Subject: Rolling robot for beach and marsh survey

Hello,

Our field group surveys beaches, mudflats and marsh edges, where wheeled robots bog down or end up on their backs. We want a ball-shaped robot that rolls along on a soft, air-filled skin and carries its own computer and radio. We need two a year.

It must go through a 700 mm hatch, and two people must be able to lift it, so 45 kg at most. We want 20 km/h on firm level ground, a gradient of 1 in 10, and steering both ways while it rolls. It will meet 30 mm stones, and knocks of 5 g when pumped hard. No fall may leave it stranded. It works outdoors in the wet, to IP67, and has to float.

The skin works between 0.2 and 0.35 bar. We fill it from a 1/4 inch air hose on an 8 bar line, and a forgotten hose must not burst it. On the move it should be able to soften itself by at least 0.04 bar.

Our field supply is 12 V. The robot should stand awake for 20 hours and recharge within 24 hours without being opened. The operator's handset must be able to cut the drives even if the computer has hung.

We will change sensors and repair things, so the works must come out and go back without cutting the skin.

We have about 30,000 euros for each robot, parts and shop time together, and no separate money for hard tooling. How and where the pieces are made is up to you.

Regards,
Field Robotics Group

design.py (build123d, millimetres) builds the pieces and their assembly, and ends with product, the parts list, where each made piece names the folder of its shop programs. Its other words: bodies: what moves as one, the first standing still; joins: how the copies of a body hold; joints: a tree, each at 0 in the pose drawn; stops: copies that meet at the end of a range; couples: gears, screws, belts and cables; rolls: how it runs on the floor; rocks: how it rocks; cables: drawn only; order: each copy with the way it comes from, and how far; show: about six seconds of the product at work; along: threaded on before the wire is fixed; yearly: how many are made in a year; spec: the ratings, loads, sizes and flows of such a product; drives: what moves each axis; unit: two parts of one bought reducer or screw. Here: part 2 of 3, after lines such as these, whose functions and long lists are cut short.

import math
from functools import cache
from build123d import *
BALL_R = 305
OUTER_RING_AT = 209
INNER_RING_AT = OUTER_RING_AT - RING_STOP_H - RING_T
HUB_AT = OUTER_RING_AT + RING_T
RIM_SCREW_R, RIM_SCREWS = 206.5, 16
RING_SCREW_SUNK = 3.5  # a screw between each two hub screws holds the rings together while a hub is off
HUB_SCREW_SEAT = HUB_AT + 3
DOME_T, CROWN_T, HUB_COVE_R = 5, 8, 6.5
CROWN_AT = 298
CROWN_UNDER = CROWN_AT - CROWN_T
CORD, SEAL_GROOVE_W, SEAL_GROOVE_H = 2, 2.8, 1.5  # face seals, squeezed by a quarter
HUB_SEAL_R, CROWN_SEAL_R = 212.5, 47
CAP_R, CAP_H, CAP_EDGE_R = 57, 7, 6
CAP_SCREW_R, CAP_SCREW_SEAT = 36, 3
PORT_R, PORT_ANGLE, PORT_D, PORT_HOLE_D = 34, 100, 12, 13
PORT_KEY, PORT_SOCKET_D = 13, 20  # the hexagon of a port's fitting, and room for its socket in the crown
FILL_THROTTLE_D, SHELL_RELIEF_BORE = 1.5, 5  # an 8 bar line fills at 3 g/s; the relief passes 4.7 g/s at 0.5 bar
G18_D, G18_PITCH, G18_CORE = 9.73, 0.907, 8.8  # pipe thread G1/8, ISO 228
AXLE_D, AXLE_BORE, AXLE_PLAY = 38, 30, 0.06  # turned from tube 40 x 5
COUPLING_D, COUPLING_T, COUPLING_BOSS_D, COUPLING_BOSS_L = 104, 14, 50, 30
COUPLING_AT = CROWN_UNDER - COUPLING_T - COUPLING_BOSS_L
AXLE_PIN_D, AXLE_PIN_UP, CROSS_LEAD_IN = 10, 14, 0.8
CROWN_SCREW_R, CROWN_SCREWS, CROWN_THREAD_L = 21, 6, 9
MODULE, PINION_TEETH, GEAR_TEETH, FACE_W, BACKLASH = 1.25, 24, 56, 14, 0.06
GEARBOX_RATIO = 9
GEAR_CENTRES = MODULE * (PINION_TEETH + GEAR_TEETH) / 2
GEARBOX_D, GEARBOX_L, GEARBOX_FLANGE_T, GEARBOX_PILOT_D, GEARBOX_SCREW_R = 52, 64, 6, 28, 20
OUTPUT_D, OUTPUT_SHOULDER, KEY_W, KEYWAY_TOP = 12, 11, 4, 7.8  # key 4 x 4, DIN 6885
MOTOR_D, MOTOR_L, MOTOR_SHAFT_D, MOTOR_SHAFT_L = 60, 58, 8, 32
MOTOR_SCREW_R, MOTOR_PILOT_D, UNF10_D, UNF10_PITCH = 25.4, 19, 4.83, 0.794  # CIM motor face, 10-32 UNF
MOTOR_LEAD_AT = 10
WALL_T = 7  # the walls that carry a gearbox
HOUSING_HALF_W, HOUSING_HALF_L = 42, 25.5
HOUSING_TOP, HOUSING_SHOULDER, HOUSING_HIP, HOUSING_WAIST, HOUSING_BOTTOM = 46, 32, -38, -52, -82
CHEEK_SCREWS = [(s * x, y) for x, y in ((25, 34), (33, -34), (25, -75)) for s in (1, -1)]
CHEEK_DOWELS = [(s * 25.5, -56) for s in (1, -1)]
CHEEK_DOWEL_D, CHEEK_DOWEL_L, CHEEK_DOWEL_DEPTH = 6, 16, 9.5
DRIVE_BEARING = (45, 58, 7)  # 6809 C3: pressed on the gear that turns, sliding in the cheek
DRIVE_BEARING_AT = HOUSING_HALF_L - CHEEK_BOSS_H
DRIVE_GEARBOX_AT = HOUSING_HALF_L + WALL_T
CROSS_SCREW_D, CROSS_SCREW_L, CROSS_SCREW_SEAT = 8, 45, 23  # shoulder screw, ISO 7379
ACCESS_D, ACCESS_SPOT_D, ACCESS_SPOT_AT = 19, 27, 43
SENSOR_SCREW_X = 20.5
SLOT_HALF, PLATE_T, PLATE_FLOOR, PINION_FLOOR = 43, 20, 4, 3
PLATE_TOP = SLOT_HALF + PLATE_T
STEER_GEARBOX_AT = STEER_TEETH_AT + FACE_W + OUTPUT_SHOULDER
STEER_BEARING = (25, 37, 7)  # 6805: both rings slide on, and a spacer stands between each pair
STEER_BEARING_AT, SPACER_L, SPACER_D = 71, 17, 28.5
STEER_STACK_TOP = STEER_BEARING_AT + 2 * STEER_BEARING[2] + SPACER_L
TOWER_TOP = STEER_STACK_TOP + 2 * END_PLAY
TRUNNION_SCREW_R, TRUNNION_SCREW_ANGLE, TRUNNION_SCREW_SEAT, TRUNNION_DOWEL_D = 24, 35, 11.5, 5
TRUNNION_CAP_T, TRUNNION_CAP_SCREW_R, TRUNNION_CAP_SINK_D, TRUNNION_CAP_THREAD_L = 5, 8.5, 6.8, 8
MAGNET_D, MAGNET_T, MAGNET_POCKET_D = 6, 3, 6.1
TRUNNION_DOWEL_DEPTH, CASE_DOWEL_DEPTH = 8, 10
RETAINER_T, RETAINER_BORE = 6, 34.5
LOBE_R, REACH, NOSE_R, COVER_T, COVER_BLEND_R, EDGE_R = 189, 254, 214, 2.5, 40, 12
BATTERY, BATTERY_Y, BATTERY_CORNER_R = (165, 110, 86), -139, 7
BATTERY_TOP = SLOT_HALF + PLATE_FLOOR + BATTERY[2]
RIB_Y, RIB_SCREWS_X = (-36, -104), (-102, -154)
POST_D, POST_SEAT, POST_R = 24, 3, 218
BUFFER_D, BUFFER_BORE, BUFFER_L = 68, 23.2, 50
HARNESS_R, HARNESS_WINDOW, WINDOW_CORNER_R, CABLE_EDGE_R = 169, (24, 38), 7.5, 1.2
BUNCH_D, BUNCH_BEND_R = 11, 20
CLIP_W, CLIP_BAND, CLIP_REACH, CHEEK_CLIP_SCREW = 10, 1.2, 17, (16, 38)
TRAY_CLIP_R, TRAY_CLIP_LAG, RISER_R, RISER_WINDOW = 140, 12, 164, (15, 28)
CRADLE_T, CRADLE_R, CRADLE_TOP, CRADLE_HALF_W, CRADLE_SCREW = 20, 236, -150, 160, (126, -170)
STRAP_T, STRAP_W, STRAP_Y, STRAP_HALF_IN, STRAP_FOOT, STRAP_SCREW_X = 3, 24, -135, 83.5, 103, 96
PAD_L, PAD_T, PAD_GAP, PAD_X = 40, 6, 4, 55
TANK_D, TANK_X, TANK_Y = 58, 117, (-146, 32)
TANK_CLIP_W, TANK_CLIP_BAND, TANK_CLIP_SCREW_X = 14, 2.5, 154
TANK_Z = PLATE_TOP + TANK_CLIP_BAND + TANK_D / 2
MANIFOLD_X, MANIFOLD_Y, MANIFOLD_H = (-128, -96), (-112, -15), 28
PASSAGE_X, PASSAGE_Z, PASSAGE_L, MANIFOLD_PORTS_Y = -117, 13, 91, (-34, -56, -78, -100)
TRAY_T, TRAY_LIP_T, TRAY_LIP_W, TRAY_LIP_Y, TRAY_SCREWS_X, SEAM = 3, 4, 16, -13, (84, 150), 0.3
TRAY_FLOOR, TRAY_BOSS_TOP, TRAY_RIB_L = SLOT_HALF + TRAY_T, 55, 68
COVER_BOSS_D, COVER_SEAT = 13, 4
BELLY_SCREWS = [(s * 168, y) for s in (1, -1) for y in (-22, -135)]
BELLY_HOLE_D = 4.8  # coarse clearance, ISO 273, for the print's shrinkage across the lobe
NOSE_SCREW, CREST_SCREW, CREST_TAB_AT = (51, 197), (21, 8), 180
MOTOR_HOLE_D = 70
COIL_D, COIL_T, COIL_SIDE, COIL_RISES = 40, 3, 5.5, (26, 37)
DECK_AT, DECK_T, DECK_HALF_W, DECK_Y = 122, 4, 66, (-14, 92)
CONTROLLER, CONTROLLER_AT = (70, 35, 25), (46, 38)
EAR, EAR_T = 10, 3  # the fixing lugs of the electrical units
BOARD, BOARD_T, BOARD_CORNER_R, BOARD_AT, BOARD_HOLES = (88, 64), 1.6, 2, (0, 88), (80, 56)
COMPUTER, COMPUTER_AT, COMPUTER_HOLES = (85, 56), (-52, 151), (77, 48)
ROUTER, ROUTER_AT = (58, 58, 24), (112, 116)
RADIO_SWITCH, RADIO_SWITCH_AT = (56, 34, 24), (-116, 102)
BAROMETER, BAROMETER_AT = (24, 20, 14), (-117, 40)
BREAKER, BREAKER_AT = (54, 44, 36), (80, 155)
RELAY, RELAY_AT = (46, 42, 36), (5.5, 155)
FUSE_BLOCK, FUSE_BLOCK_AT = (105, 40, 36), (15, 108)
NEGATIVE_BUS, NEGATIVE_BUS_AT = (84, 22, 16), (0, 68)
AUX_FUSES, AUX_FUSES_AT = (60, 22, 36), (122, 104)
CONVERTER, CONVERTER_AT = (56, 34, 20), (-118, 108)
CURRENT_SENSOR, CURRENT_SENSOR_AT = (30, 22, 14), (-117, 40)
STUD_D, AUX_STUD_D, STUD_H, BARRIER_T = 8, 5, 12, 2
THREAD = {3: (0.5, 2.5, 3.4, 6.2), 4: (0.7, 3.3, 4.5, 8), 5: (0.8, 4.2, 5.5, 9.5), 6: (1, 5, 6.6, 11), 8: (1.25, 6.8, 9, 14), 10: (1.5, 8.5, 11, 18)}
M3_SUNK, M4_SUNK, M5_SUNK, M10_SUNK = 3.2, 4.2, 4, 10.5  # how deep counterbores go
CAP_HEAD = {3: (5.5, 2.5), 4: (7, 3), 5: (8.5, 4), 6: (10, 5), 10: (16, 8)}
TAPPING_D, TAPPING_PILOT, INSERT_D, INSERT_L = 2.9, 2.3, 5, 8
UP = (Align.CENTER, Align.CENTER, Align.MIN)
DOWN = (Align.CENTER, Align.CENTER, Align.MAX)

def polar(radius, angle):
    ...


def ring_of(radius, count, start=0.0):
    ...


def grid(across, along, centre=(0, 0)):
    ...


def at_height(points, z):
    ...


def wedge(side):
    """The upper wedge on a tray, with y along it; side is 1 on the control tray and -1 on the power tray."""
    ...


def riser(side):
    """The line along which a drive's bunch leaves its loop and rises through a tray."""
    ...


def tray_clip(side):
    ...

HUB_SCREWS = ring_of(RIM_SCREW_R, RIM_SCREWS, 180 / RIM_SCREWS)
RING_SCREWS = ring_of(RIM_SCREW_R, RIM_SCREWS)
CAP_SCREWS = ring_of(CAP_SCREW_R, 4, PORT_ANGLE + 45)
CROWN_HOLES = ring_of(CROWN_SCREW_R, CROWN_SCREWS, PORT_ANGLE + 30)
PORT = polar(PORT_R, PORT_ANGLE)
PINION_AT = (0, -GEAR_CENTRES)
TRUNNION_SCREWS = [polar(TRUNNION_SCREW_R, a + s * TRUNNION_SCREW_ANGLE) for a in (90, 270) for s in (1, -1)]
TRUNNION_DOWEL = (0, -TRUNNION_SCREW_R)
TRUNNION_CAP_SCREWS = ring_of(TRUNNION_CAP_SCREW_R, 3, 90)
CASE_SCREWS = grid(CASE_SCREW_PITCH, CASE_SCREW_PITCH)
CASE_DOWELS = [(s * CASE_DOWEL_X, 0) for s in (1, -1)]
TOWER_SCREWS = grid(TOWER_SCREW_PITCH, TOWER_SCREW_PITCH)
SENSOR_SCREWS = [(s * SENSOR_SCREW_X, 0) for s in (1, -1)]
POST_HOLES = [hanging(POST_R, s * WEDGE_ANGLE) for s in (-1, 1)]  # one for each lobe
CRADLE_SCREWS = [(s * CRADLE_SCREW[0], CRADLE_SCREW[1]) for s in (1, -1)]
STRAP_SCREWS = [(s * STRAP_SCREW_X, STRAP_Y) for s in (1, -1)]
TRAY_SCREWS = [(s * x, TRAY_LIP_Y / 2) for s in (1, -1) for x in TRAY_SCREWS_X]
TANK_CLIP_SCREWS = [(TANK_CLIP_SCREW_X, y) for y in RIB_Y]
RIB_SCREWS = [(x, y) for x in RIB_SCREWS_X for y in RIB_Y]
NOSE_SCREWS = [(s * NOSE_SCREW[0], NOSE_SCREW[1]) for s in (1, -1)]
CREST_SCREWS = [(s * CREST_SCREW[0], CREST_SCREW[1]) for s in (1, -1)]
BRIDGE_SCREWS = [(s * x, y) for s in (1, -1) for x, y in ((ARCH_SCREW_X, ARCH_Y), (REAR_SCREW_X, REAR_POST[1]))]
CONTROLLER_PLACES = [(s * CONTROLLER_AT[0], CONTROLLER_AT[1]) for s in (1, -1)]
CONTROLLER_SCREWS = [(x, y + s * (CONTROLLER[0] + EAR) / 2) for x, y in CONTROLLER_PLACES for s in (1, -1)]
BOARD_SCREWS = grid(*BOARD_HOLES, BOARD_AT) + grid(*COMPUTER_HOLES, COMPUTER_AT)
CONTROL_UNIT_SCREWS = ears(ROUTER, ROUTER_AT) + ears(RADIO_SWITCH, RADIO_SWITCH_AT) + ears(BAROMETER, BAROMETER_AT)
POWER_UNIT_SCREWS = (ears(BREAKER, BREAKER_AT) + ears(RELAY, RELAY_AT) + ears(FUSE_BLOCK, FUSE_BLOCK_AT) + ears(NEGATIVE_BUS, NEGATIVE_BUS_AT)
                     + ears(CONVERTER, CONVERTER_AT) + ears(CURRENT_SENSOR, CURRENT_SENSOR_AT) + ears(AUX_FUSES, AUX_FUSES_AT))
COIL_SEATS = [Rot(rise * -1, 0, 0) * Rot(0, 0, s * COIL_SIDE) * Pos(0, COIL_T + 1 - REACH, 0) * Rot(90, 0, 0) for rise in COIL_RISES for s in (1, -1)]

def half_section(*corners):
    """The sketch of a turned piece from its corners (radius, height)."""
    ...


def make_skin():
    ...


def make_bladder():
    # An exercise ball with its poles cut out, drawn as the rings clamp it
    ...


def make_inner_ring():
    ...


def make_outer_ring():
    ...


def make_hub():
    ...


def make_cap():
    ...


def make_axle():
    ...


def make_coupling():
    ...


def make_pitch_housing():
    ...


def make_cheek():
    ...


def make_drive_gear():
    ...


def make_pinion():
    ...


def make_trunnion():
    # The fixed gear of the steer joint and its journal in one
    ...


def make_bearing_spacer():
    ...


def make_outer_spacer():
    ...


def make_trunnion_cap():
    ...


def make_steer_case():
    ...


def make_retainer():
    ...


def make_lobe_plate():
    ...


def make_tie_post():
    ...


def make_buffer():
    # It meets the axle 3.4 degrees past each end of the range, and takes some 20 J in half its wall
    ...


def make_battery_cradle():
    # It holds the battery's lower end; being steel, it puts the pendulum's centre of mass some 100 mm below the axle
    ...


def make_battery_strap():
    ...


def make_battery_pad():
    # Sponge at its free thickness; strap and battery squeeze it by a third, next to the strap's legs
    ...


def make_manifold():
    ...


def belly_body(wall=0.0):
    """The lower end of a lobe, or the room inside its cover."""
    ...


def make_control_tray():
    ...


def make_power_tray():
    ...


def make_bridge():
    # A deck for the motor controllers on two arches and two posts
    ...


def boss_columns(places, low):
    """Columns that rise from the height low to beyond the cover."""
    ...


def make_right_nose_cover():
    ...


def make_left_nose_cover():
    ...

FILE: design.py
def belly(coil_seats):
    """The cover over battery, air system and steer motor, with a seat for each charging coil."""
    tab_w, tab_t = 2 * CREST_SCREW[0] + COVER_BOSS_D, INSERT_L + 2
    with BuildPart() as room:
        add(belly_body(COVER_T))
        add(boss_columns(BELLY_SCREWS, 0), mode=Mode.SUBTRACT)
        with Locations((0, 0, CREST_TAB_AT - tab_t)):
            Box(tab_w, 2 * COVER_SEAT, LOBE_R, align=UP, mode=Mode.SUBTRACT)
        for seat in coil_seats:
            with Locations(seat * Pos(0, 0, -1.5)):
                Cylinder(COIL_D / 2 + 2.5, 10, align=UP, mode=Mode.SUBTRACT)
    with BuildPart() as cover:
        add(belly_body())
        split(bisect_by=Plane.XY.offset(PLATE_TOP))
        add(room.part, mode=Mode.SUBTRACT)
        with Locations((0, 0, CREST_TAB_AT)):
            Box(tab_w, 2 * CREST_SCREW[1], tab_t, align=(Align.CENTER, Align.MIN, Align.MAX))
        with Locations(*at_height(CREST_SCREWS, CREST_TAB_AT)):
            Hole(INSERT_D / 2, tab_t)
        with Locations(PINION_AT):
            Hole(MOTOR_HOLE_D / 2)
        with Locations(*at_height(BELLY_SCREWS, LOBE_R)):
            CounterBoreHole(BELLY_HOLE_D / 2, THREAD[4][3] / 2, LOBE_R - PLATE_TOP - COVER_SEAT)
        for seat in coil_seats:
            with Locations(seat):
                Cylinder(COIL_D / 2 + 0.3, 10, align=UP, mode=Mode.SUBTRACT)
                Hole(6 / 2, 3)
    return cover.part


def make_belly_cover():
    return belly([])


def make_charging_cover():
    return belly(COIL_SEATS)


def make_power_board():
    with BuildPart() as board:
        with BuildSketch():
            RectangleRounded(*BOARD, BOARD_CORNER_R)
        extrude(amount=BOARD_T)
        with Locations(*grid(*BOARD_HOLES)):
            Hole(3.2 / 2)
    return board.part



def hex_socket(key, top, depth):
    with BuildSketch(Plane.XY.offset(top - depth)) as socket:
        RegularPolygon(key / 2, 6, major_radius=False)
    extrude(socket.sketch, depth, mode=Mode.SUBTRACT)


@cache
def make_cap_screw(size, length, head=None):
    head_d, key = head or CAP_HEAD[size]
    with BuildPart() as screw:
        Cylinder(head_d / 2, size, align=UP)
        Cylinder(size / 2, length, align=DOWN)
        hex_socket(key, size, 0.55 * size)
    return screw.part


def make_button_screw():  # ISO 7380 M5 x 16
    with BuildPart() as screw:
        revolve(half_section((0, -16), (2.5, -16), (2.5, 0), (4.75, 0), (4.75, 0.4), (4.3, 1.1), (1.95, 2.75), (0, 2.75)), Axis.Z)
        hex_socket(3, 2.75, 2)
    return screw.part


def make_countersunk_screw():  # ISO 10642 M3 x 12
    with BuildPart() as screw:
        revolve(half_section((0, -12), (1.5, -12), (1.5, -1.86), (3.36, 0), (0, 0)), Axis.Z)
        hex_socket(2, 0, 1.3)
    return screw.part


def make_sealing_screw():
    # Tightened to 0.6 N m it clamps with 1000 N, of which O-ring and air take 600 N at the most; its head then bears with 240 MPa
    with BuildPart() as screw:
        add(make_cap_screw(3, 25))
        revolve(half_section((1.5, 0), (2.5, 0), (2.5, 0.7), (1.5, 0.7)), Axis.Z, mode=Mode.SUBTRACT)
    return screw.part


def make_tapping_screw():  # 2.9 x 9.5
    with BuildPart() as screw:
        revolve(half_section((0, -9.5), (0.3, -9.5), (TAPPING_D / 2, -7.2), (TAPPING_D / 2, 0), (2.75, 0), (2.75, 1.4), (1.8, 2.4), (0, 2.4)), Axis.Z)
    return screw.part


def make_shoulder_screw():  # ISO 7379 8 x 45, M6
    with BuildPart() as screw:
        Cylinder(13 / 2, 5.5, align=UP)
        Cylinder((CROSS_SCREW_D - 0.02) / 2, CROSS_SCREW_L, align=DOWN)
        Cylinder(6 / 2, CROSS_SCREW_L + 11, align=DOWN)
        hex_socket(4, 5.5, 3)
    return screw.part


def make_dowel(diameter, length):
    with BuildPart() as dowel:
        Cylinder(diameter / 2, length, align=UP)
        chamfer(dowel.edges().filter_by(GeomType.CIRCLE), diameter / 10)
    return dowel.part


def make_ring(bore, outside, height):
    """A washer or a bearing ring."""
    with BuildPart() as ring:
        Cylinder(outside / 2, height, align=UP)
        Hole(bore / 2)
    return ring.part


def make_insert():
    with BuildPart() as insert:
        Cylinder(INSERT_D / 2, INSERT_L, align=DOWN)
        Hole(4 / 2)
    return insert.part


def make_o_ring(radius, cord=CORD):
    with BuildPart() as ring:
        Torus(radius, cord / 2)
    return ring.part


def make_magnet():
    with BuildPart() as magnet:
        Cylinder(MAGNET_D / 2, MAGNET_T, align=UP)
    return magnet.part


def make_hub_fitting(passage, mouth):
    """A valve for a hub's G1/8 port; its hexagon lies in the crown, under the cap."""
    height, r = CROWN_T + CAP_H - 0.5, PORT_D / 2
    with BuildPart() as fitting:
        revolve(half_section((0, 2), (passage / 2, 2), (passage / 2, -7), (G18_D / 2, -7), (G18_D / 2, 0.7), (r, 0.7), (r, height - 2), (4.5, height - 2), (4.5, height - 1),
                             (r - 0.5, height - 1), (r - 0.5, height), (mouth / 2, height), (mouth / 2, 3), (0, 3)), Axis.Z)
        with BuildSketch(Plane.XY.offset(0.7)):
            RegularPolygon(PORT_KEY / 2, 6, major_radius=False)
            Circle(r - 1, mode=Mode.SUBTRACT)
        extrude(amount=CROWN_T - 1.2)
    return fitting.part


def make_fill_fitting():
    # Push-in for 6.35 mm tube; it shuts when the tube is pulled
    return make_hub_fitting(FILL_THROTTLE_D, 6.35)


def make_shell_relief():
    return make_hub_fitting(SHELL_RELIEF_BORE, SHELL_RELIEF_BORE)


def make_access_plug():
    with BuildPart() as plug:
        Cylinder(ACCESS_D / 2 + 1.5, 1.5, align=UP)
        Cylinder((ACCESS_D + 0.6) / 2, 4.5, align=DOWN)
    return plug.part


def make_motor_stator():
    # NEO: base with the CIM face, wound core of 45 mm and outer sleeve
    r, shaft = MOTOR_D / 2, MOTOR_SHAFT_D / 2 + 0.05
    with BuildPart() as stator:
        revolve(half_section((shaft, -3), (MOTOR_PILOT_D / 2 - 0.02, -3), (MOTOR_PILOT_D / 2 - 0.02, 0), (r, 0), (r, 22), (r - 1, 23), (r - 1, MOTOR_L - 1.5), (r - 2.5, MOTOR_L), (0, MOTOR_L),
                             (0, MOTOR_L - 1.5), (r - 2.5, MOTOR_L - 1.5), (r - 2.5, 22), (12, 22), (12, 26), (22.5, 26), (22.5, 48), (shaft, 48)), Axis.Z)
        with Locations((r - 2, 0, MOTOR_LEAD_AT)):
            Box(8, 18, 12)
        with Locations((0, MOTOR_SCREW_R), (0, -MOTOR_SCREW_R)):
            Hole(UNF10_D / 2, 9)
    return stator.part


def make_motor_rotor():
    shaft = MOTOR_SHAFT_D / 2
    with BuildPart() as rotor:
        revolve(half_section((0, -MOTOR_SHAFT_L), (shaft, -MOTOR_SHAFT_L), (shaft, 52), (23, 52), (23, 25), (26.5, 25), (26.5, 55.5), (0, 55.5)), Axis.Z)
        with Locations((shaft, 0, -MOTOR_SHAFT_L)):
            Box(2, 2, 18, align=UP)
    return rotor.part


def make_gearbox_case():
    r, flange, pilot = GEARBOX_D / 2, GEARBOX_L - GEARBOX_FLANGE_T, GEARBOX_PILOT_D / 2 - 0.02
    with BuildPart() as case:
        revolve(half_section((7.55, -3), (pilot, -3), (pilot, 0), (r, 0), (r, flange), (MOTOR_D / 2, flange), (MOTOR_D / 2, GEARBOX_L), (MOTOR_PILOT_D / 2, GEARBOX_L),
                             (MOTOR_PILOT_D / 2, flange), (18, flange), (18, 14), (7.55, 14)), Axis.Z)
        with Locations((0, MOTOR_SCREW_R), (0, -MOTOR_SCREW_R)):
            Cylinder(5, flange, align=UP, mode=Mode.SUBTRACT)
            Hole(5.2 / 2)
        with Locations(*ring_of(GEARBOX_SCREW_R, 4, 45)):
            Hole(4 / 2, 11)
        with Locations(*[Rot(0, 0, a) * Pos(r, 0, flange - 8) * Rot(0, 90, 0) for a in range(22, 360, 45)]):
            Hole(2, 1.5)  # the sockets of the screws that hold the ring gear
    return case.part


def make_gearbox_output():
    end = -OUTPUT_SHOULDER - FACE_W + 0.5
    with BuildPart() as output:
        revolve(half_section((0, end), (OUTPUT_D / 2, end), (OUTPUT_D / 2, -OUTPUT_SHOULDER), (7.5, -OUTPUT_SHOULDER), (7.5, 14.1), (17, 14.1), (17, 28), (0, 28)), Axis.Z)
        with Locations((OUTPUT_D / 2 - 1, 0, end + 1)):
            Box(2.6, KEY_W, FACE_W - 2, align=(Align.MIN, Align.CENTER, Align.MIN))
        with Locations((0, 0, end)):
            Hole(5 / 2, 17)
    return output.part


def make_gearbox_input():
    low, high = 28.1, GEARBOX_L - GEARBOX_FLANGE_T - 0.1
    with BuildPart() as sun:
        with Locations((0, 0, low)):
            Cylinder(11, high - low, align=UP)
        with Locations((0, 0, GEARBOX_L - MOTOR_SHAFT_L - 1)):
            Cylinder(MOTOR_SHAFT_D / 2, MOTOR_SHAFT_L, align=UP, mode=Mode.SUBTRACT)
            with Locations((MOTOR_SHAFT_D / 2, 0)):
                Box(2.2, 2, MOTOR_SHAFT_L, align=UP, mode=Mode.SUBTRACT)
    return sun.part


BATTERY_TERMINAL_X, BATTERY_TERMINAL_Z = 62, 66


def make_battery():
    with BuildPart() as battery:
        with BuildSketch():
            RectangleRounded(*BATTERY[:2], BATTERY_CORNER_R)
        extrude(amount=BATTERY[2])
        with Locations(*[(s * BATTERY_TERMINAL_X, BATTERY[1] / 2, BATTERY_TERMINAL_Z) for s in (1, -1)]):
            Cylinder(7, 12, rotation=(90, 0, 0))
    return battery.part


def make_unit(size, studs=0, stud_d=STUD_D, hole_pitch=None):
    """A boxed electrical unit with a fixing lug at each end, and so many terminal studs on top, with a barrier between each two."""
    pitch = hole_pitch or size[0] + EAR
    with BuildPart() as unit:
        Box(*size, align=UP)
        fillet(unit.edges().filter_by(Axis.Z), 2)
        with BuildSketch():
            SlotCenterToCenter(pitch, 8)
        extrude(amount=EAR_T)
        with Locations((pitch / 2, 0), (-pitch / 2, 0)):
            Hole(3.3 / 2)
        if studs:
            with Locations((0, 0, size[2])):
                with GridLocations(size[0] / studs, 0, studs, 1):
                    Cylinder(stud_d / 2, STUD_H, align=UP)
                with GridLocations(size[0] / studs, 0, studs - 1, 1):
                    Box(BARRIER_T, size[1], STUD_H, align=UP)
    return unit.part


SENSOR = (33, 33, 9)


def make_computer():
    with BuildPart() as computer:
        Box(*COMPUTER, BOARD_T, align=UP)
        with Locations(*grid(*COMPUTER_HOLES)):
            Hole(3.2 / 2)
        with Locations((12, 0, BOARD_T)):
            Box(40, 40, 14, align=UP)
            with Locations((0, 0, 5)), GridLocations(6, 0, 6, 1):
                Box(3.5, 40, 10, align=UP, mode=Mode.SUBTRACT)
        with Locations((-32, 0, BOARD_T)):
            Box(21, 36, 15, align=UP)
        with Locations((5, -24.5, BOARD_T)):
            Box(51, 5, 8.5, align=UP)
    return computer.part


def make_coil():
    with BuildPart() as coil:
        Cylinder(COIL_D / 2, COIL_T, align=UP)
        with Locations((0, 0, COIL_T)):
            Hole(6, COIL_T - 1)
    return coil.part


MOUNT_H, COMPRESSOR_AT = 10, (sum(RIB_SCREWS_X) / 2, sum(RIB_Y) / 2)


def make_rubber_mount():
    with BuildPart() as mount:
        Cylinder(5, MOUNT_H, align=UP)
        Cylinder(4 / 2, 8, align=DOWN)
        with Locations((0, 0, MOUNT_H)):
            Hole(4 / 2, 6)
    return mount.part


def make_compressor():
    across, along = RIB_SCREWS_X[0] - RIB_SCREWS_X[1], RIB_Y[0] - RIB_Y[1]
    with BuildPart() as compressor:
        with BuildSketch():
            RectangleRounded(across + 10, along + 10, 5)
        extrude(amount=3)
        with Locations(*grid(across, along)):
            Hole(THREAD[4][2] / 2)
        with Locations((0, -30, 22)):
            Cylinder(20, 72, rotation=(90, 0, 0))
        with Locations((2, 24, 3)):
            Box(34, 38, 32, align=UP)
            with Locations((6, 0, 0)):
                Cylinder(11, 48, align=UP)
            with Locations((6, 8, 42)):
                Cylinder(4, 22, rotation=(90, 0, 0))
    return compressor.part


TANK_PORT_L = 16


def make_tank():
    length, r = TANK_Y[1] - TANK_Y[0], TANK_D / 2
    with BuildPart() as tank:
        Cylinder(r, length, align=UP)
        fillet(tank.edges().filter_by(GeomType.CIRCLE), 20)
        offset(amount=-2, kind=Kind.INTERSECTION, mode=Mode.SUBTRACT)
        with Locations((0, 0, length - 1)):
            Cylinder(6, TANK_PORT_L + 1, align=UP)
            Hole(2, TANK_PORT_L + 2)
    return tank.part


def make_p_clip(d, band, width, reach, screw):
    """A P-clip as its screw has drawn it shut, with the rubber lining squeezed on a diameter d; its loop lies along +x of the screw."""
    r = d / 2 + band
    with BuildPart() as clip:
        with BuildSketch(Plane.XZ):
            with Locations((-width / 2, 0)):
                Rectangle(reach + width / 2, 2 * CLIP_BAND, align=Align.MIN)
            with Locations((reach, r)):
                Circle(r - 0.1)
                Circle(d / 2, mode=Mode.SUBTRACT)
        extrude(amount=width / 2, both=True)
        Hole(THREAD[screw][2] / 2)
    return clip.part


def make_port_part(size, height, bore=0.0):
    """A valve, sensor or fitting that screws into a G1/8 port."""
    with BuildPart() as part:
        with BuildSketch():
            RegularPolygon(14 / 2, 6, major_radius=False)
        extrude(amount=6)
        with Locations((0, 0, 6)):
            Cylinder(size / 2, height - 6, align=UP)
        Cylinder(G18_D / 2, 7, align=DOWN)
        if bore:
            Hole(bore / 2)
        else:
            with Locations((0, 0, -7)):
                Hole(1.5, 12)
    return part.part


VALVE_H, CHECK_VALVE_H, RELIEF_H, TRANSDUCER_H, FITTING_L = 40, 22, 26, 34, 20

# ---- Places

CENTRE = Pos(0, 0, BALL_R)
SIDES = [CENTRE * Rot(0, 0, turn) * Rot(90, 0, 0) for turn in (0, 180)]  # z outward along the axle, y up
LOBES = [CENTRE * Rot(0, 0, turn) * Rot(90, 0, 0) for turn in (90, 270)]  # z outward along the steer axis, y up
CONTROL, POWER = LOBES
FLIP = Rot(180, 0, 0)
OUTPUTS = [side * Pos(*PINION_AT, DRIVE_GEARBOX_AT) for side in SIDES] + [lobe * Pos(*PINION_AT, STEER_GEARBOX_AT) for lobe in LOBES]
GEARBOXES = [place * Rot(0, 0, turn) for place, turn in zip(OUTPUTS, (-90, -90, 0, 0))]
MOTORS = [place * Pos(0, 0, GEARBOX_L) for place in GEARBOXES]
SHAFTS = [place * Rot(0, 0, 180 / PINION_TEETH) for place in OUTPUTS]
PINION_FACE = -OUTPUT_SHOULDER - FACE_W
STEER_BEARINGS = [lobe * Pos(0, 0, z) for lobe in LOBES for z in (STEER_BEARING_AT, STEER_STACK_TOP - STEER_BEARING[2])]
RETAINER_TOP = TOWER_TOP + RETAINER_T
PITCH_SENSOR = SIDES[0] * Pos(0, HOUSING_BOTTOM, 0) * Rot(90, 0, 0)
MANIFOLD = POWER * Pos(PASSAGE_X, MANIFOLD_Y[1], PLATE_TOP)
MANIFOLD_PORTS = [POWER * Pos(PASSAGE_X, y, PLATE_TOP + MANIFOLD_H) for y in MANIFOLD_PORTS_Y]
DECK_TOP = DECK_AT + DECK_T
TRAY_CLIPS = [CONTROL * tray_clip(1), POWER * tray_clip(-1)]
CABLE_CLIPS = [side * Pos(*CHEEK_CLIP_SCREW, DRIVE_GEARBOX_AT) for side in SIDES] + TRAY_CLIPS


def spots(frames, points, z, turn=Location()):
    return [frame * Pos(x, y, z) * turn for frame in frames for x, y in points]


if __name__ == "__main__":
    inner_ring, outer_ring, hub, cap, coupling = make_inner_ring(), make_outer_ring(), make_hub(), make_cap(), make_coupling()
    cheek, pinion, trunnion, spacer, trunnion_cap = make_cheek(), make_pinion(), make_trunnion(), make_bearing_spacer(), make_trunnion_cap()
    plate, steer_case, retainer = make_lobe_plate(), make_steer_case(), make_retainer()
    cradle, strap, pad, bridge, outer_spacer = make_battery_cradle(), make_battery_strap(), make_battery_pad(), make_bridge(), make_outer_spacer()
    left_cover, right_cover = make_left_nose_cover(), make_right_nose_cover()
    stator, rotor, gearbox, output, sun = make_motor_stator(), make_motor_rotor(), make_gearbox_case(), make_gearbox_output(), make_gearbox_input()
    hub_seal, crown_seal, port_seal = make_o_ring(HUB_SEAL_R), make_o_ring(CROWN_SEAL_R), make_ring(G18_D, PORT_D, 0.85)
    drive_inner, drive_outer = make_ring(DRIVE_BEARING[0], 49, DRIVE_BEARING[2]), make_ring(49.1, *DRIVE_BEARING[1:])
    steer_inner, steer_outer = make_ring(STEER_BEARING[0], 28.8, STEER_BEARING[2]), make_ring(28.9, *STEER_BEARING[1:])
    m3x8, m3x16, sealing_screw, screw_seal = make_cap_screw(3, 8), make_cap_screw(3, 16), make_sealing_screw(), make_o_ring(2, 0.9)
    cable_clip = make_p_clip(BUNCH_D, CLIP_BAND, CLIP_W, CLIP_REACH, 4)
    tank_clip = make_p_clip(TANK_D, TANK_CLIP_BAND, TANK_CLIP_W, TANK_CLIP_SCREW_X - TANK_X, 5)
    m4x8, m4x12, m5x12, m5x20, m6x30, m10x25 = (make_cap_screw(*size) for size in ((4, 8), (4, 12), (5, 12), (5, 20), (6, 30), (10, 25)))
    unf_screw, button, countersunk, tapping = make_cap_screw(UNF10_D, 12.7, (7.9, 4)), make_button_screw(), make_countersunk_screw(), make_tapping_screw()
    axle_pin, cheek_dowel, dowel = make_dowel(AXLE_PIN_D, COUPLING_BOSS_D), make_dowel(CHEEK_DOWEL_D, CHEEK_DOWEL_L), make_dowel(TRUNNION_DOWEL_D, 16)
    washer, insert, coil, mount, tank = make_ring(5.3, 15, 1.2), make_insert(), make_coil(), make_rubber_mount(), make_tank()
    battery, controller, sensor = make_battery(), make_unit(CONTROLLER), make_unit(SENSOR, hole_pitch=2 * SENSOR_SCREW_X)

    assembly = Compound(children=[
        SIDES[0] * make_pitch_housing(),  # Pitch housing-1
        *[side * Pos(0, 0, HOUSING_HALF_L) * cheek for side in SIDES],  # Cheek
        *[p * cheek_dowel for p in spots(SIDES, CHEEK_DOWELS, HOUSING_HALF_L - CHEEK_DOWEL_DEPTH)],  # Cheek dowel
        *[p * m4x12 for p in spots(SIDES, CHEEK_SCREWS, DRIVE_GEARBOX_AT - M4_SUNK)],  # Cheek screw
        *[side * Pos(0, 0, DRIVE_BEARING_AT) * drive_outer for side in SIDES],  # Drive bearing outer
        *[side * Pos(0, 0, DRIVE_BEARING_AT) * drive_inner for side in SIDES],  # Drive bearing inner
        SIDES[0] * make_drive_gear(),  # Drive gear-1
        CENTRE * Pos(0, 0, ACCESS_SPOT_AT) * make_access_plug(),  # Access plug-1
        *[lobe * Pos(0, 0, HOUSING_HALF_W) * trunnion for lobe in LOBES],  # Trunnion
        *[p * dowel for p in spots(LOBES, [TRUNNION_DOWEL], HOUSING_HALF_W - TRUNNION_DOWEL_DEPTH)],  # Trunnion dowel
        *[p * m5x20 for p in spots(LOBES, TRUNNION_SCREWS, HOUSING_HALF_W + TRUNNION_SCREW_SEAT)],  # Trunnion screw
        *[p * steer_inner for p in STEER_BEARINGS],  # Steer bearing inner
        *[p * steer_outer for p in STEER_BEARINGS],  # Steer bearing outer
        *[lobe * Pos(0, 0, STEER_BEARING_AT + STEER_BEARING[2]) * spacer for lobe in LOBES],  # Bearing spacer
        *[lobe * Pos(0, 0, STEER_BEARING_AT + STEER_BEARING[2]) * outer_spacer for lobe in LOBES],  # Outer spacer
        *[lobe * Pos(0, 0, STEER_STACK_TOP) * trunnion_cap for lobe in LOBES],  # Trunnion cap
        *[p * countersunk for p in spots(LOBES, TRUNNION_CAP_SCREWS, STEER_STACK_TOP + TRUNNION_CAP_T - 0.04)],  # Trunnion cap screw, thread lock
        CONTROL * Pos(0, 0, STEER_STACK_TOP + TRUNNION_CAP_T - MAGNET_T) * make_magnet(),  # Encoder magnet-1

        *[p * stator for p in MOTORS],  # Motor stator
        *[p * rotor for p in MOTORS],  # Motor rotor
        *[p * gearbox for p in GEARBOXES],  # Gearbox case
        *[p * sun for p in GEARBOXES],  # Gearbox input
        *[p * output for p in SHAFTS],  # Gearbox output
        *[p * unf_screw for p in spots(MOTORS, [(0, MOTOR_SCREW_R), (0, -MOTOR_SCREW_R)], -GEARBOX_FLANGE_T, FLIP)],  # Motor screw, thread lock
        *[p * m4x12 for p in spots(OUTPUTS, ring_of(GEARBOX_SCREW_R, 4, 45), M4_SUNK - WALL_T, FLIP)],  # Gearbox screw, thread lock
        *[p * Pos(0, 0, PINION_FACE) * pinion for p in SHAFTS],  # Pinion
        *[p * Pos(0, 0, PINION_FACE) * FLIP * washer for p in SHAFTS],  # Pinion washer
        *[p * Pos(0, 0, PINION_FACE - 1.2) * FLIP * button for p in SHAFTS],  # Pinion screw, thread lock

        SIDES[0] * make_skin(),  # Skin-1
        SIDES[0] * make_bladder(),  # Bladder-1
        *[side * Pos(0, 0, INNER_RING_AT) * inner_ring for side in SIDES],  # Inner ring
        *[side * Pos(0, 0, OUTER_RING_AT) * outer_ring for side in SIDES],  # Outer ring
        *[p * m3x16 for p in spots(SIDES, RING_SCREWS, HUB_AT - RING_SCREW_SUNK)],  # Ring screw, thread lock
        *[side * hub for side in SIDES],  # Hub
        *[side * Pos(0, 0, HUB_AT + SEAL_GROOVE_H / 2) * hub_seal for side in SIDES],  # Hub O-ring
        *[p * sealing_screw for p in spots(SIDES, HUB_SCREWS, HUB_SCREW_SEAT)],  # Hub sealing screw, thread lock
        *[p * screw_seal for p in spots(SIDES, HUB_SCREWS, HUB_SCREW_SEAT + 0.3)],  # Screw seal
        SIDES[0] * make_axle(),  # Axle-1
        CENTRE * Pos(0, 0, CROSS_SCREW_SEAT) * make_shoulder_screw(),  # Cross screw, thread lock-1
        *[side * Pos(0, 0, COUPLING_AT) * coupling for side in SIDES],  # Coupling
        *[side * Pos(0, COUPLING_BOSS_D / 2, COUPLING_AT + AXLE_PIN_UP) * Rot(90, 0, 0) * axle_pin for side in SIDES],  # Axle pin
        *[side * Pos(0, 0, CROWN_UNDER - SEAL_GROOVE_H / 2) * crown_seal for side in SIDES],  # Crown O-ring
        *[p * button for p in spots(SIDES, CROWN_HOLES, CROWN_AT)],  # Crown screw, thread lock
        SIDES[0] * Pos(*PORT, CROWN_UNDER) * make_fill_fitting(),  # Fill fitting-1
        SIDES[0] * Pos(*PORT, CROWN_UNDER - 0.15) * port_seal,  # Fitting seal-1
        SIDES[1] * Pos(*PORT, CROWN_UNDER) * make_shell_relief(),  # Shell relief valve-1
        SIDES[1] * Pos(*PORT, CROWN_UNDER - 0.15) * port_seal,  # Relief seal-1
        *[side * Pos(0, 0, CROWN_AT) * cap for side in SIDES],  # Cap
        *[p * m3x16 for p in spots(SIDES, CAP_SCREWS, CROWN_AT + CAP_SCREW_SEAT)],  # Cap screw, thread lock

        *[lobe * Pos(0, 0, SLOT_HALF) * plate for lobe in LOBES],  # Lobe plate
        *[lobe * Pos(0, 0, PLATE_TOP) * steer_case for lobe in LOBES],  # Steer case
        *[p * dowel for p in spots(LOBES, CASE_DOWELS, PLATE_TOP - CASE_DOWEL_DEPTH)],  # Case dowel
        *[p * m5x20 for p in spots(LOBES, CASE_SCREWS, STEER_GEARBOX_AT - M5_SUNK)],  # Case screw
        *[lobe * Pos(0, 0, TOWER_TOP) * retainer for lobe in LOBES],  # Bearing retainer
        *[p * m3x8 for p in spots(LOBES, TOWER_SCREWS, RETAINER_TOP - M3_SUNK)],  # Retainer screw
        CONTROL * Pos(0, 0, RETAINER_TOP) * make_unit((30, 30, 10), hole_pitch=2 * SENSOR_SCREW_X),  # Steer encoder-1
        *[p * sensor for p in (POWER * Pos(0, 0, RETAINER_TOP), PITCH_SENSOR)],  # Inertial unit
        *[p * m3x8 for p in spots([lobe * Pos(0, 0, RETAINER_TOP) for lobe in LOBES] + [PITCH_SENSOR], SENSOR_SCREWS, EAR_T)],  # Sensor screw
        CONTROL * Pos(*POST_HOLES[0]) * make_tie_post(),  # Tie post-1
        CONTROL * Pos(*POST_HOLES[0]) * make_buffer(),  # Stop buffer-1
        *[lobe * Pos(*hole, PLATE_TOP - M10_SUNK) * m10x25 for lobe, hole in zip(LOBES, POST_HOLES)],  # Post screw, thread lock
        *[lobe * Pos(0, 0, PLATE_TOP) * cradle for lobe in LOBES],  # Battery cradle
        *[p * m6x30 for p in spots(LOBES, CRADLE_SCREWS, PLATE_TOP + CRADLE_T)],  # Cradle screw
        *[lobe * Pos(0, BATTERY_Y, SLOT_HALF + PLATE_FLOOR) * battery for lobe in LOBES],  # Battery
        *[p * pad for p in spots(LOBES, [(s * PAD_X, STRAP_Y) for s in (1, -1)], BATTERY_TOP + (PAD_GAP - PAD_T) / 2)],  # Battery pad
        *[lobe * Pos(0, STRAP_Y, PLATE_TOP) * strap for lobe in LOBES],  # Battery strap
        *[p * m4x12 for p in spots(LOBES, STRAP_SCREWS, PLATE_TOP + STRAP_T)],  # Strap screw

        *[p * cable_clip for p in CABLE_CLIPS],  # Motor cable clip
        *[p * Pos(0, 0, 2 * CLIP_BAND) * m4x8 for p in CABLE_CLIPS],  # Cable clip screw, thread lock

        *[p * tank_clip for p in spots(LOBES, TANK_CLIP_SCREWS, PLATE_TOP, Rot(0, 0, 180))],  # Tank clip
        *[p * m5x12 for p in spots(LOBES, TANK_CLIP_SCREWS, PLATE_TOP + 2 * CLIP_BAND)],  # Clip screw, thread lock
        *[lobe * Pos(TANK_X, TANK_Y[0], TANK_Z) * Rot(-90, 0, 0) * tank for lobe in LOBES],  # Air tank
        *[p * mount for p in spots([CONTROL], RIB_SCREWS, PLATE_TOP)],  # Rubber mount
        CONTROL * Pos(*COMPRESSOR_AT, PLATE_TOP + MOUNT_H) * make_compressor(),  # Compressor-1
        *[p * m4x8 for p in spots([CONTROL], RIB_SCREWS, PLATE_TOP + MOUNT_H + 3)],  # Compressor screw, thread lock
        MANIFOLD * make_manifold(),  # Air manifold-1
        *[p * m4x12 for p in spots([POWER], RIB_SCREWS[:2], PLATE_TOP + COVER_SEAT)],  # Manifold screw
        MANIFOLD_PORTS[0] * make_port_part(18, VALVE_H),  # Solenoid valve-1
        MANIFOLD_PORTS[1] * make_port_part(16, TRANSDUCER_H),  # Tank pressure sensor-1
        MANIFOLD_PORTS[2] * make_port_part(12, RELIEF_H),  # Relief valve-1
        MANIFOLD_PORTS[3] * make_port_part(11, CHECK_VALVE_H, 2.5),  # Check valve-1
        MANIFOLD * Pos(0, 0, PASSAGE_Z) * Rot(-90, 0, 0) * make_port_part(11, FITTING_L, 4),  # Tank fitting-1

        CONTROL * make_control_tray(),  # Control tray-1
        POWER * make_power_tray(),  # Power tray-1
        *[p * m4x12 for p in spots(LOBES, TRAY_SCREWS, PLATE_TOP + TRAY_LIP_T)],  # Tray screw, thread lock
        *[p * insert for p in spots(LOBES, NOSE_SCREWS, PLATE_TOP)],  # Tray insert
        *[p * insert for p in TRAY_CLIPS],  # Clip insert
        CONTROL * Pos(*BOARD_AT, TRAY_BOSS_TOP) * make_power_board(),  # Power board-1
        CONTROL * Pos(*COMPUTER_AT, TRAY_BOSS_TOP) * make_computer(),  # Computer-1
        *[p * tapping for p in spots([CONTROL], BOARD_SCREWS, TRAY_BOSS_TOP + BOARD_T)],  # Board screw
        CONTROL * Pos(*ROUTER_AT, TRAY_BOSS_TOP) * make_unit(ROUTER),  # Router-1
        CONTROL * Pos(*RADIO_SWITCH_AT, TRAY_BOSS_TOP) * make_unit(RADIO_SWITCH),  # Radio switch-1
        CONTROL * Pos(*BAROMETER_AT, TRAY_BOSS_TOP) * make_unit(BAROMETER),  # Shell pressure sensor-1
        POWER * Pos(*BREAKER_AT, TRAY_BOSS_TOP) * make_unit(BREAKER, 2),  # Main breaker-1
        POWER * Pos(*RELAY_AT, TRAY_BOSS_TOP) * make_unit(RELAY, 2),  # Battery relay-1
        POWER * Pos(*FUSE_BLOCK_AT, TRAY_BOSS_TOP) * make_unit(FUSE_BLOCK, 5),  # Fuse block-1
        POWER * Pos(*NEGATIVE_BUS_AT, TRAY_BOSS_TOP) * make_unit(NEGATIVE_BUS, 4),  # Negative bus-1
        POWER * Pos(*AUX_FUSES_AT, TRAY_BOSS_TOP) * make_unit(AUX_FUSES, 4, AUX_STUD_D),  # Auxiliary fuse block-1
        POWER * Pos(*CONVERTER_AT, TRAY_BOSS_TOP) * make_unit(CONVERTER),  # Charge converter-1
        POWER * Pos(*CURRENT_SENSOR_AT, TRAY_BOSS_TOP) * make_unit(CURRENT_SENSOR),  # Current sensor-1
        *[p * tapping for p in spots([CONTROL], CONTROL_UNIT_SCREWS, TRAY_BOSS_TOP + EAR_T) + spots([POWER], POWER_UNIT_SCREWS, TRAY_BOSS_TOP + EAR_T)],  # Unit screw
        *[lobe * Pos(0, 0, TRAY_BOSS_TOP) * bridge for lobe in LOBES],  # Bridge
        *[p * tapping for p in spots(LOBES, BRIDGE_SCREWS, TRAY_BOSS_TOP + EAR_T)],  # Bridge screw
        *[p * controller for p in spots(LOBES, CONTROLLER_PLACES, DECK_TOP, Rot(0, 0, 90))],  # Motor controller
        *[p * tapping for p in spots(LOBES, CONTROLLER_SCREWS, DECK_TOP + EAR_T)],  # Controller screw

        CONTROL * make_belly_cover(),  # Belly cover-1
        POWER * make_charging_cover(),  # Charging cover-1
        *[POWER * seat * coil for seat in COIL_SEATS],  # Charging coil
        *[p * insert for p in spots(LOBES, CREST_SCREWS, CREST_TAB_AT)],  # Cover insert
        *[p * m4x12 for p in spots(LOBES, BELLY_SCREWS, PLATE_TOP + COVER_SEAT)],  # Belly screw, thread lock
        *[lobe * left_cover for lobe in LOBES],  # Left nose cover
        *[lobe * right_cover for lobe in LOBES],  # Right nose cover
        *[p * m4x12 for lobe in LOBES for p in spots([lobe], NOSE_SCREWS, PLATE_TOP + COVER_SEAT) + spots([lobe], CREST_SCREWS, CREST_TAB_AT + COVER_T)],  # Nose screw
    ])


# ---- The product

GOLD, WHITE, BLACK, ALUMINIUM = "#d4a545 anodised aluminium", "white plastic", "black plastic", "aluminium 6061-T6"
SIDE_WAYS, LOBE_WAYS, ABOVE = [(0, -1, 0), (0, 1, 0)], [(1, 0, 0), (-1, 0, 0)], (0, 0, 1)
MOTOR_WAYS = SIDE_WAYS + LOBE_WAYS
MOTOR = "NEO brushless outrunner motor 12 V, 2.6 Nm stall, 5676 rpm, with Hall encoder"
GEARBOX = f"planetary gearbox {GEARBOX_RATIO}:1, {GEARBOX_D} mm, keyed shafts"
FILL_FITTING = f"self-closing push-in fitting with {FILL_THROTTLE_D} mm throttle, 1/4 inch tube, G1/8, with sealing ring"
SHELL_RELIEF = f"relief valve 0.4 bar, bore {SHELL_RELIEF_BORE} mm, G1/8, with sealing ring"
SEALING_SCREW = "sealing socket screw M3 x 25 with captive O-ring"
BUFFER_ANGLE = math.degrees(math.asin((BUFFER_D + AXLE_D) / 2 / POST_R))  # between post and axle, when they meet
SPUR_RATIO = GEAR_TEETH / PINION_TEETH


def made(folder, material, finish, **more):
    return {"folder": folder, "material": material, "finish": finish, **more}


def bought(name, finish, material, grams, **more):
    return {"bought": name, "finish": finish, "material": material, "grams": grams, **more}


def thread(male, d, pitch, start, end):
    return {"male": male, "d": d, "pitch": pitch, "from": list(start), "to": list(end)}


def copies(piece, count, lot=0):
    """The names of the lot-th run of so many copies."""
    return [f"{piece}-{lot * count + k + 1}" for k in range(count)]


def one(piece, k):
    return f"{piece}-{k + 1}"


def back(way):
    return tuple(-v for v in way)


def put(names, way=None, travel=30, **more):
    return {"put": [names] if isinstance(names, str) else names, **({"from": list(way), "travel": travel} if way else {}), **more}


def group(name, *steps):
    return {"group": name, "steps": list(steps)}


def world(frame, point=(0, 0, 0)):
    return [round(v, 2) for v in (frame * Pos(*point)).position]


def gear_unit(k, carrier, name, *more):
    """Motor, gearbox and pinion, built onto the cheek or steer case that carries them."""
    out = MOTOR_WAYS[k]
    return [
        group(f"gearmotor {k + 1}",
              put([one("Gearbox case", k), one("Gearbox input", k), one("Gearbox output", k)]),
              put([one("Motor stator", k), one("Motor rotor", k)], out, 40),
              put(copies("Motor screw, thread lock", 2, k), back(out), 70)),
        group(name, put(carrier), *more,
              put(f"@gearmotor {k + 1}", out, 60),
              put(copies("Gearbox screw, thread lock", 4, k), back(out)),
              put(one("Pinion", k), back(out)), put(one("Pinion washer", k), back(out)), put(one("Pinion screw, thread lock", k), back(out)))]


def steer_bearing(n, way):
    return put([one("Steer bearing outer", n), one("Steer bearing inner", n)], way, 45)


def hang_lobe(k):
    out = LOBE_WAYS[k]
    return [put(f"@lobe {k + 1}", out, 70), put([one("Bearing spacer", k), one("Outer spacer", k)], out, 40), steer_bearing(2 * k + 1, out),
            put(one("Trunnion cap", k), out), put(copies("Trunnion cap screw, thread lock", 3, k), out),
            put(one("Bearing retainer", k), path=[[10 * v for v in out], [0, 0, 80]]), put(copies("Retainer screw", 4, k), out)]


def fit_out_lobe(k):
    out = LOBE_WAYS[k]
    return [put(one("Battery cradle", k), out), put(copies("Cradle screw", 2, k), out, 40),
            put(one("Battery", k), out, 160),
            group(f"strap {k + 1}", put(one("Battery strap", k)), put(copies("Battery pad", 2, k), back(out), 80)), put(f"@strap {k + 1}", out, 80), put(copies("Strap screw", 2, k), out),
            put(f"@tray {k + 1}", out, 160), put(copies("Tray screw, thread lock", 4, k), out),
            group(f"tank {k + 1}", put(one("Air tank", k)), put(one("Tank clip", 2 * k), ABOVE, 110), put(one("Tank clip", 2 * k + 1), back(ABOVE), 70)),
            put(f"@tank {k + 1}", out, 80), put(copies("Clip screw, thread lock", 2, k), out),
            put(one("Bridge", k), out, 150), put(copies("Bridge screw", 4, k), out),
            put(copies("Motor controller", 2, k), out), put(copies("Controller screw", 4, k), out)]


def cover_lobe(k):
    out = LOBE_WAYS[k]
    return [put(f"@belly {k + 1}", out, 150), put(copies("Belly screw, thread lock", 4, k), out, 70),
            put([one("Left nose cover", k), one("Right nose cover", k)], out, 150), put(copies("Nose screw", 4, k), out, 90)]


def clip_bunch(n, way):
    return [put(one("Motor cable clip", n), way), put(one("Cable clip screw, thread lock", n), way)]


def close_side(k, valve):
    out = SIDE_WAYS[k]
    return [put(one("Coupling", k), out, 40), put(one("Axle pin", k), ABOVE, 60), put(one("Crown O-ring", k), out),
            group(f"hub {k + 1}", put(one("Hub", k)), put(one("Hub O-ring", k), back(out))), put(f"@hub {k + 1}", out, 100),
            put(copies("Crown screw, thread lock", CROWN_SCREWS, k), out), put(copies("Hub sealing screw, thread lock", RIM_SCREWS, k) + copies("Screw seal", RIM_SCREWS, k), out),
            put(valve, out), put(one("Cap", k), out), put(copies("Cap screw, thread lock", 4, k), out)]


ORDER = [
    *[step for k in (0, 1) for step in gear_unit(k, one("Cheek", k), f"drive unit {k + 1}")],
    *[step for k, out in enumerate(LOBE_WAYS) for step in gear_unit(k + 2, one("Steer case", k), f"steer unit {k + 1}", steer_bearing(2 * k, out))],
    group("gear set", put("Drive gear-1"), *[put([one("Drive bearing inner", k), one("Drive bearing outer", k)], out) for k, out in enumerate(SIDE_WAYS)]),
    *[group(f"lobe {k + 1}", put(one("Lobe plate", k)), put(copies("Case dowel", 2, k), out), put(f"@steer unit {k + 1}", out), put(copies("Case screw", 4, k), out))
      for k, out in enumerate(LOBE_WAYS)],
    group("post", put("Tie post-1"), put("Stop buffer-1", LOBE_WAYS[0], 80)),
    group("tray 1", put("Control tray-1"), put(copies("Tray insert", 2), LOBE_WAYS[0]), put("Clip insert-1", LOBE_WAYS[1]), *clip_bunch(2, LOBE_WAYS[1]),
          put(["Power board-1", "Computer-1", "Router-1", "Radio switch-1", "Shell pressure sensor-1"], LOBE_WAYS[0]),
          put(copies("Board screw", 8) + copies("Unit screw", 6), LOBE_WAYS[0])),
    group("tray 2", put("Power tray-1"), put(copies("Tray insert", 2, 1), LOBE_WAYS[1]), put("Clip insert-2", LOBE_WAYS[0]), *clip_bunch(3, LOBE_WAYS[0]),
          put(["Main breaker-1", "Battery relay-1", "Fuse block-1", "Negative bus-1", "Auxiliary fuse block-1", "Charge converter-1", "Current sensor-1"], LOBE_WAYS[1]),
          put(copies("Unit screw", 20)[6:], LOBE_WAYS[1])),
    group("belly 1", put("Belly cover-1"), put(copies("Cover insert", 2), LOBE_WAYS[0])),
    group("belly 2", put("Charging cover-1"), put(copies("Cover insert", 2, 1), LOBE_WAYS[1]),
          *[put(one("Charging coil", k), [round(v, 4) for v in Plane(POWER * seat).z_dir], 15) for k, seat in enumerate(COIL_SEATS)]),
    group("mechanism",
          put("Pitch housing-1"), *[put(copies("Cheek dowel", 2, k), out) for k, out in enumerate(SIDE_WAYS)],
          put("@drive unit 1", SIDE_WAYS[0], 40), put(copies("Cheek screw", 6), SIDE_WAYS[0]),
          put("@gear set", SIDE_WAYS[1], 70),
          put("@drive unit 2", SIDE_WAYS[1], 40), put(copies("Cheek screw", 6, 1), SIDE_WAYS[1]),
          *clip_bunch(0, SIDE_WAYS[0]), *clip_bunch(1, SIDE_WAYS[1]),
          # On the bench the three cross holes are lined up by eye through the access port
          put("Axle-1", SIDE_WAYS[0], 320), put("Cross screw, thread lock-1", ABOVE, 90), put("Access plug-1", ABOVE),
          put("Inertial unit-2", back(ABOVE)), put(copies("Sensor screw", 2, 2), back(ABOVE)),
          *[step for k, out in enumerate(LOBE_WAYS) for step in (put(one("Trunnion dowel", k), out), put(one("Trunnion", k), out), put(copies("Trunnion screw", 4, k), out))],
          *hang_lobe(0), put("@post", LOBE_WAYS[1]), put("Post screw, thread lock-1", LOBE_WAYS[0]),
          *hang_lobe(1), put("Post screw, thread lock-2", LOBE_WAYS[1]),
          put("Encoder magnet-1", LOBE_WAYS[0]), put("Steer encoder-1", LOBE_WAYS[0]), put(copies("Sensor screw", 2), LOBE_WAYS[0]),
          put("Inertial unit-1", LOBE_WAYS[1]), put(copies("Sensor screw", 2, 1), LOBE_WAYS[1]),
          *fit_out_lobe(0), put(copies("Rubber mount", 4), LOBE_WAYS[0]), put("Compressor-1", LOBE_WAYS[0], 80), put(copies("Compressor screw, thread lock", 4), LOBE_WAYS[0]),
          *fit_out_lobe(1),
          group("manifold", put("Air manifold-1"), put("Tank fitting-1", ABOVE),
                *[put(name, LOBE_WAYS[1]) for name in ("Check valve-1", "Relief valve-1", "Tank pressure sensor-1", "Solenoid valve-1")]),
          put("@manifold", LOBE_WAYS[1], 80), put(copies("Manifold screw", 2), LOBE_WAYS[1], 40),
          *cover_lobe(0), *cover_lobe(1)),
    put(copies("Inner ring", 2)),
    put("Bladder-1", in_place="opened"),  # its two holes are stretched over the inner rings
    *[step for k, out in enumerate(SIDE_WAYS) for step in (put(one("Outer ring", k), out), put(copies("Ring screw, thread lock", RIM_SCREWS, k), out))],
    put("Skin-1", in_place="poured"),  # a core of printed segments backs the bladder while the coat is cast, and comes out through the rings
    # Lifted by one end of its axle, the pendulum hangs folded at 90 degrees of steer, and is lowered so through a ring
    put("@mechanism", SIDE_WAYS[0], 560),
    *close_side(0, ["Fill fitting-1", "Fitting seal-1"]), *close_side(1, ["Shell relief valve-1", "Relief seal-1"]),
]

SHELL = ["Skin-1", "Bladder-1", "Axle-1", "Cross screw, thread lock-1", "Drive gear-1", *[name for piece, count in (
    ("Inner ring", 2), ("Outer ring", 2), ("Ring screw, thread lock", 2 * RIM_SCREWS), ("Hub", 2), ("Hub O-ring", 2), ("Hub sealing screw, thread lock", 2 * RIM_SCREWS), ("Coupling", 2), ("Axle pin", 2),
    ("Crown O-ring", 2), ("Crown screw, thread lock", 2 * CROWN_SCREWS), ("Screw seal", 2 * RIM_SCREWS), ("Fill fitting", 1), ("Fitting seal", 1),
    ("Shell relief valve", 1), ("Relief seal", 1), ("Cap", 2), ("Cap screw, thread lock", 8), ("Drive bearing inner", 2)) for name in copies(piece, count)]]
PENDULUM = [
    *copies("Motor stator", 2, 1), *copies("Gearbox case", 2, 1), *copies("Motor screw, thread lock", 4, 1), *copies("Gearbox screw, thread lock", 8, 1),
    *copies("Motor cable clip", 2, 1), *copies("Cable clip screw, thread lock", 2, 1), *[name for piece, count in (
        ("Lobe plate", 2), ("Steer case", 2), ("Steer bearing outer", 4), ("Outer spacer", 2), ("Case dowel", 4), ("Case screw", 8), ("Bearing retainer", 2), ("Retainer screw", 8), ("Steer encoder", 1),
        ("Inertial unit", 1), ("Sensor screw", 4), ("Tie post", 1), ("Stop buffer", 1), ("Post screw, thread lock", 2), ("Battery cradle", 2), ("Cradle screw", 4), ("Battery", 2), ("Battery pad", 4),
        ("Battery strap", 2), ("Strap screw", 4), ("Clip insert", 2), ("Radio switch", 1), ("Negative bus", 1), ("Auxiliary fuse block", 1),
        ("Tank clip", 4), ("Clip screw, thread lock", 4), ("Air tank", 2), ("Rubber mount", 4), ("Compressor", 1), ("Compressor screw, thread lock", 4),
        ("Air manifold", 1), ("Manifold screw", 2), ("Solenoid valve", 1), ("Tank pressure sensor", 1), ("Relief valve", 1), ("Check valve", 1), ("Tank fitting", 1),
        ("Control tray", 1), ("Power tray", 1), ("Tray screw, thread lock", 8), ("Tray insert", 4), ("Power board", 1), ("Computer", 1), ("Board screw", 8), ("Router", 1),
        ("Shell pressure sensor", 1), ("Main breaker", 1), ("Battery relay", 1), ("Fuse block", 1), ("Charge converter", 1), ("Current sensor", 1), ("Unit screw", 20),
        ("Bridge", 2), ("Bridge screw", 8), ("Motor controller", 4), ("Controller screw", 8), ("Belly cover", 1), ("Charging cover", 1), ("Charging coil", 4), ("Cover insert", 4),
        ("Belly screw, thread lock", 8), ("Left nose cover", 2), ("Right nose cover", 2), ("Nose screw", 8)) for name in copies(piece, count)]]
# Each motor: its name, the axis that it drives, the body that carries it, its direction, its gear, and the turns of its pinion for one of the axis
TRAINS = [(f"drive {n}", "drive", "pitch module", [0, 1, 0], "Drive gear-1", -SPUR_RATIO) for n in (1, 2)] + [
    (f"steer {n}", "steer", "pendulum", [1, 0, 0], f"Trunnion-{n}", SPUR_RATIO) for n in (1, 2)]
PORT_THREAD = [thread(True, G18_D, G18_PITCH, (0, 0, 0), (0, 0, -7))]


def control(*corners):
    return [("pendulum", (CONTROL * Pos(*p)).position) for p in corners]


def power(*corners):
    return [("pendulum", (POWER * Pos(*p)).position) for p in corners]


def on_module(corners):
    return [("pitch module", p) for _, p in corners]


def across(aside, out, start, end):
    """A lane of the harness through both trays' windows, from a height in the control lobe to one in the power lobe."""
    x, y, _ = (wedge(1) * Pos(aside, HARNESS_R + out)).position
    return control((x, y, start)) + power((-x, y, end))


def studs(size, centre, count):
    """The tips of a unit's terminal studs."""
    return [(centre[0] + size[0] * ((k + 0.5) / count - 0.5), centre[1], TRAY_BOSS_TOP + size[2] + STUD_H) for k in range(count)]


def rounded(corners, radius):
    """The stops (body, place, direction) of a way whose corners are rounded."""
    ways = [(b - a).normalized() for (_, a), (_, b) in zip(corners, corners[1:])]
    stops = [(*corners[0], ways[0])]
    for (body, corner), before, after in zip(corners[1:], ways, ways[1:]):
        run = radius * math.tan(math.radians(before.get_angle(after)) / 2)
        stops += [(body, corner - before * run, before), (body, corner + after * run, after)] if run > 0.05 else [(body, corner, after)]
    return stops + [(*corners[-1], ways[-1])]


def lead(d, finish, stops):
    return {"d": d, "finish": finish, "through": [[body, [round(v, 2) for v in p], [round(v, 3) for v in way]] for body, p, way in stops]}


def cable(d, finish, corners):
    """A cable or hose along its corners, each rounded to a good three diameters."""
    return lead(d, finish, rounded(corners, BEND * d))


def strand(corners, k):
    """The stops of the k-th of the five places in a bunch."""
    stops = rounded(corners, BUNCH_BEND_R)
    before, beside = stops[0][2], []
    offset = Plane((0, 0, 0), z_dir=before, x_dir=(1, 0, 0)).from_local_coords(polar(STRAND_R, 72 * (k + 2)))
    for body, p, way in stops:
        offset, before = offset - (before + way) * (offset.dot(way) / (1 + before.dot(way))), way
        beside.append((body, p + offset, way))
    return beside


def bunch(corners):
    """A motor's three phases and its Hall lead."""
    return [lead(d, finish, strand(corners, k)) for k, (d, finish) in enumerate(((4, RED), (4, DARK), (4, "white rubber"), (3, SIGNAL)), 1)]


def drive_way(side, rise, arch, landing, tail):
    """From a drive motor through its cheek's clip, in a free arch of 205 mm to the tray's clip, and up through the tray."""
    lobe, r = control if side > 0 else power, BUNCH_D / 2 + CLIP_BAND
    motor, under = -DRIVE_GEARBOX_AT - GEARBOX_L - MOTOR_LEAD_AT, -GEAR_CENTRES - MOTOR_D / 2 - 2
    up_cheek = [(-DRIVE_GEARBOX_AT - r, y, CHEEK_CLIP_SCREW[0] + CLIP_REACH) for y in (under - BUNCH_BEND_R - 2, CHEEK_CLIP_SCREW[1], rise)]
    on_tray = [(riser(side) * Pos(0, radius, z)).position for radius, z in (
        (landing, SLOT_HALF - r), (TRAY_CLIP_R, SLOT_HALF - r), (RISER_R + 5, SLOT_HALF - r), (RISER_R + 5, CONTROLLER_MID))]
    return on_module(lobe((motor, under, 0), (motor, up_cheek[0][1], 0), *up_cheek, arch[0])) + lobe(arch[1], *on_tray, *tail)


BEND, STRAND_R, CONTROLLER_MID = 3.4, 3.45, DECK_TOP + 15
RED, DARK, SIGNAL, HOSE = "red rubber", "black rubber", "grey rubber", "blue plastic"
DRIVE_WAYS = [drive_way(1, 72, [(51, 44, 34), (60, 81, 35)], 123, [(-46, 94, CONTROLLER_MID), (-46, 73, CONTROLLER_MID)]),
              drive_way(-1, 58, [(30, 86, 34), (21, 126, 35)], 118, [(-46, 94, CONTROLLER_MID), (-46, 73, CONTROLLER_MID)])]
STEER_WAY = [(32, -50, 150), (58, -50, 150), (49, -4, CONTROLLER_MID), (49, 3, CONTROLLER_MID)]
SHARED = strand(DRIVE_WAYS[0], 0)[4:17]  # from the foot of the cheek to the top of the tray's floor
BATTERY_PLUS, BATTERY_MINUS = ((s * BATTERY_TERMINAL_X, BATTERY_Y + BATTERY[1] / 2 + 6, SLOT_HALF + PLATE_FLOOR + BATTERY_TERMINAL_Z) for s in (1, -1))
BREAKER_STUDS, RELAY_STUDS, FUSE_STUDS = studs(BREAKER, BREAKER_AT, 2), studs(RELAY, RELAY_AT, 2), studs(FUSE_BLOCK, FUSE_BLOCK_AT, 5)
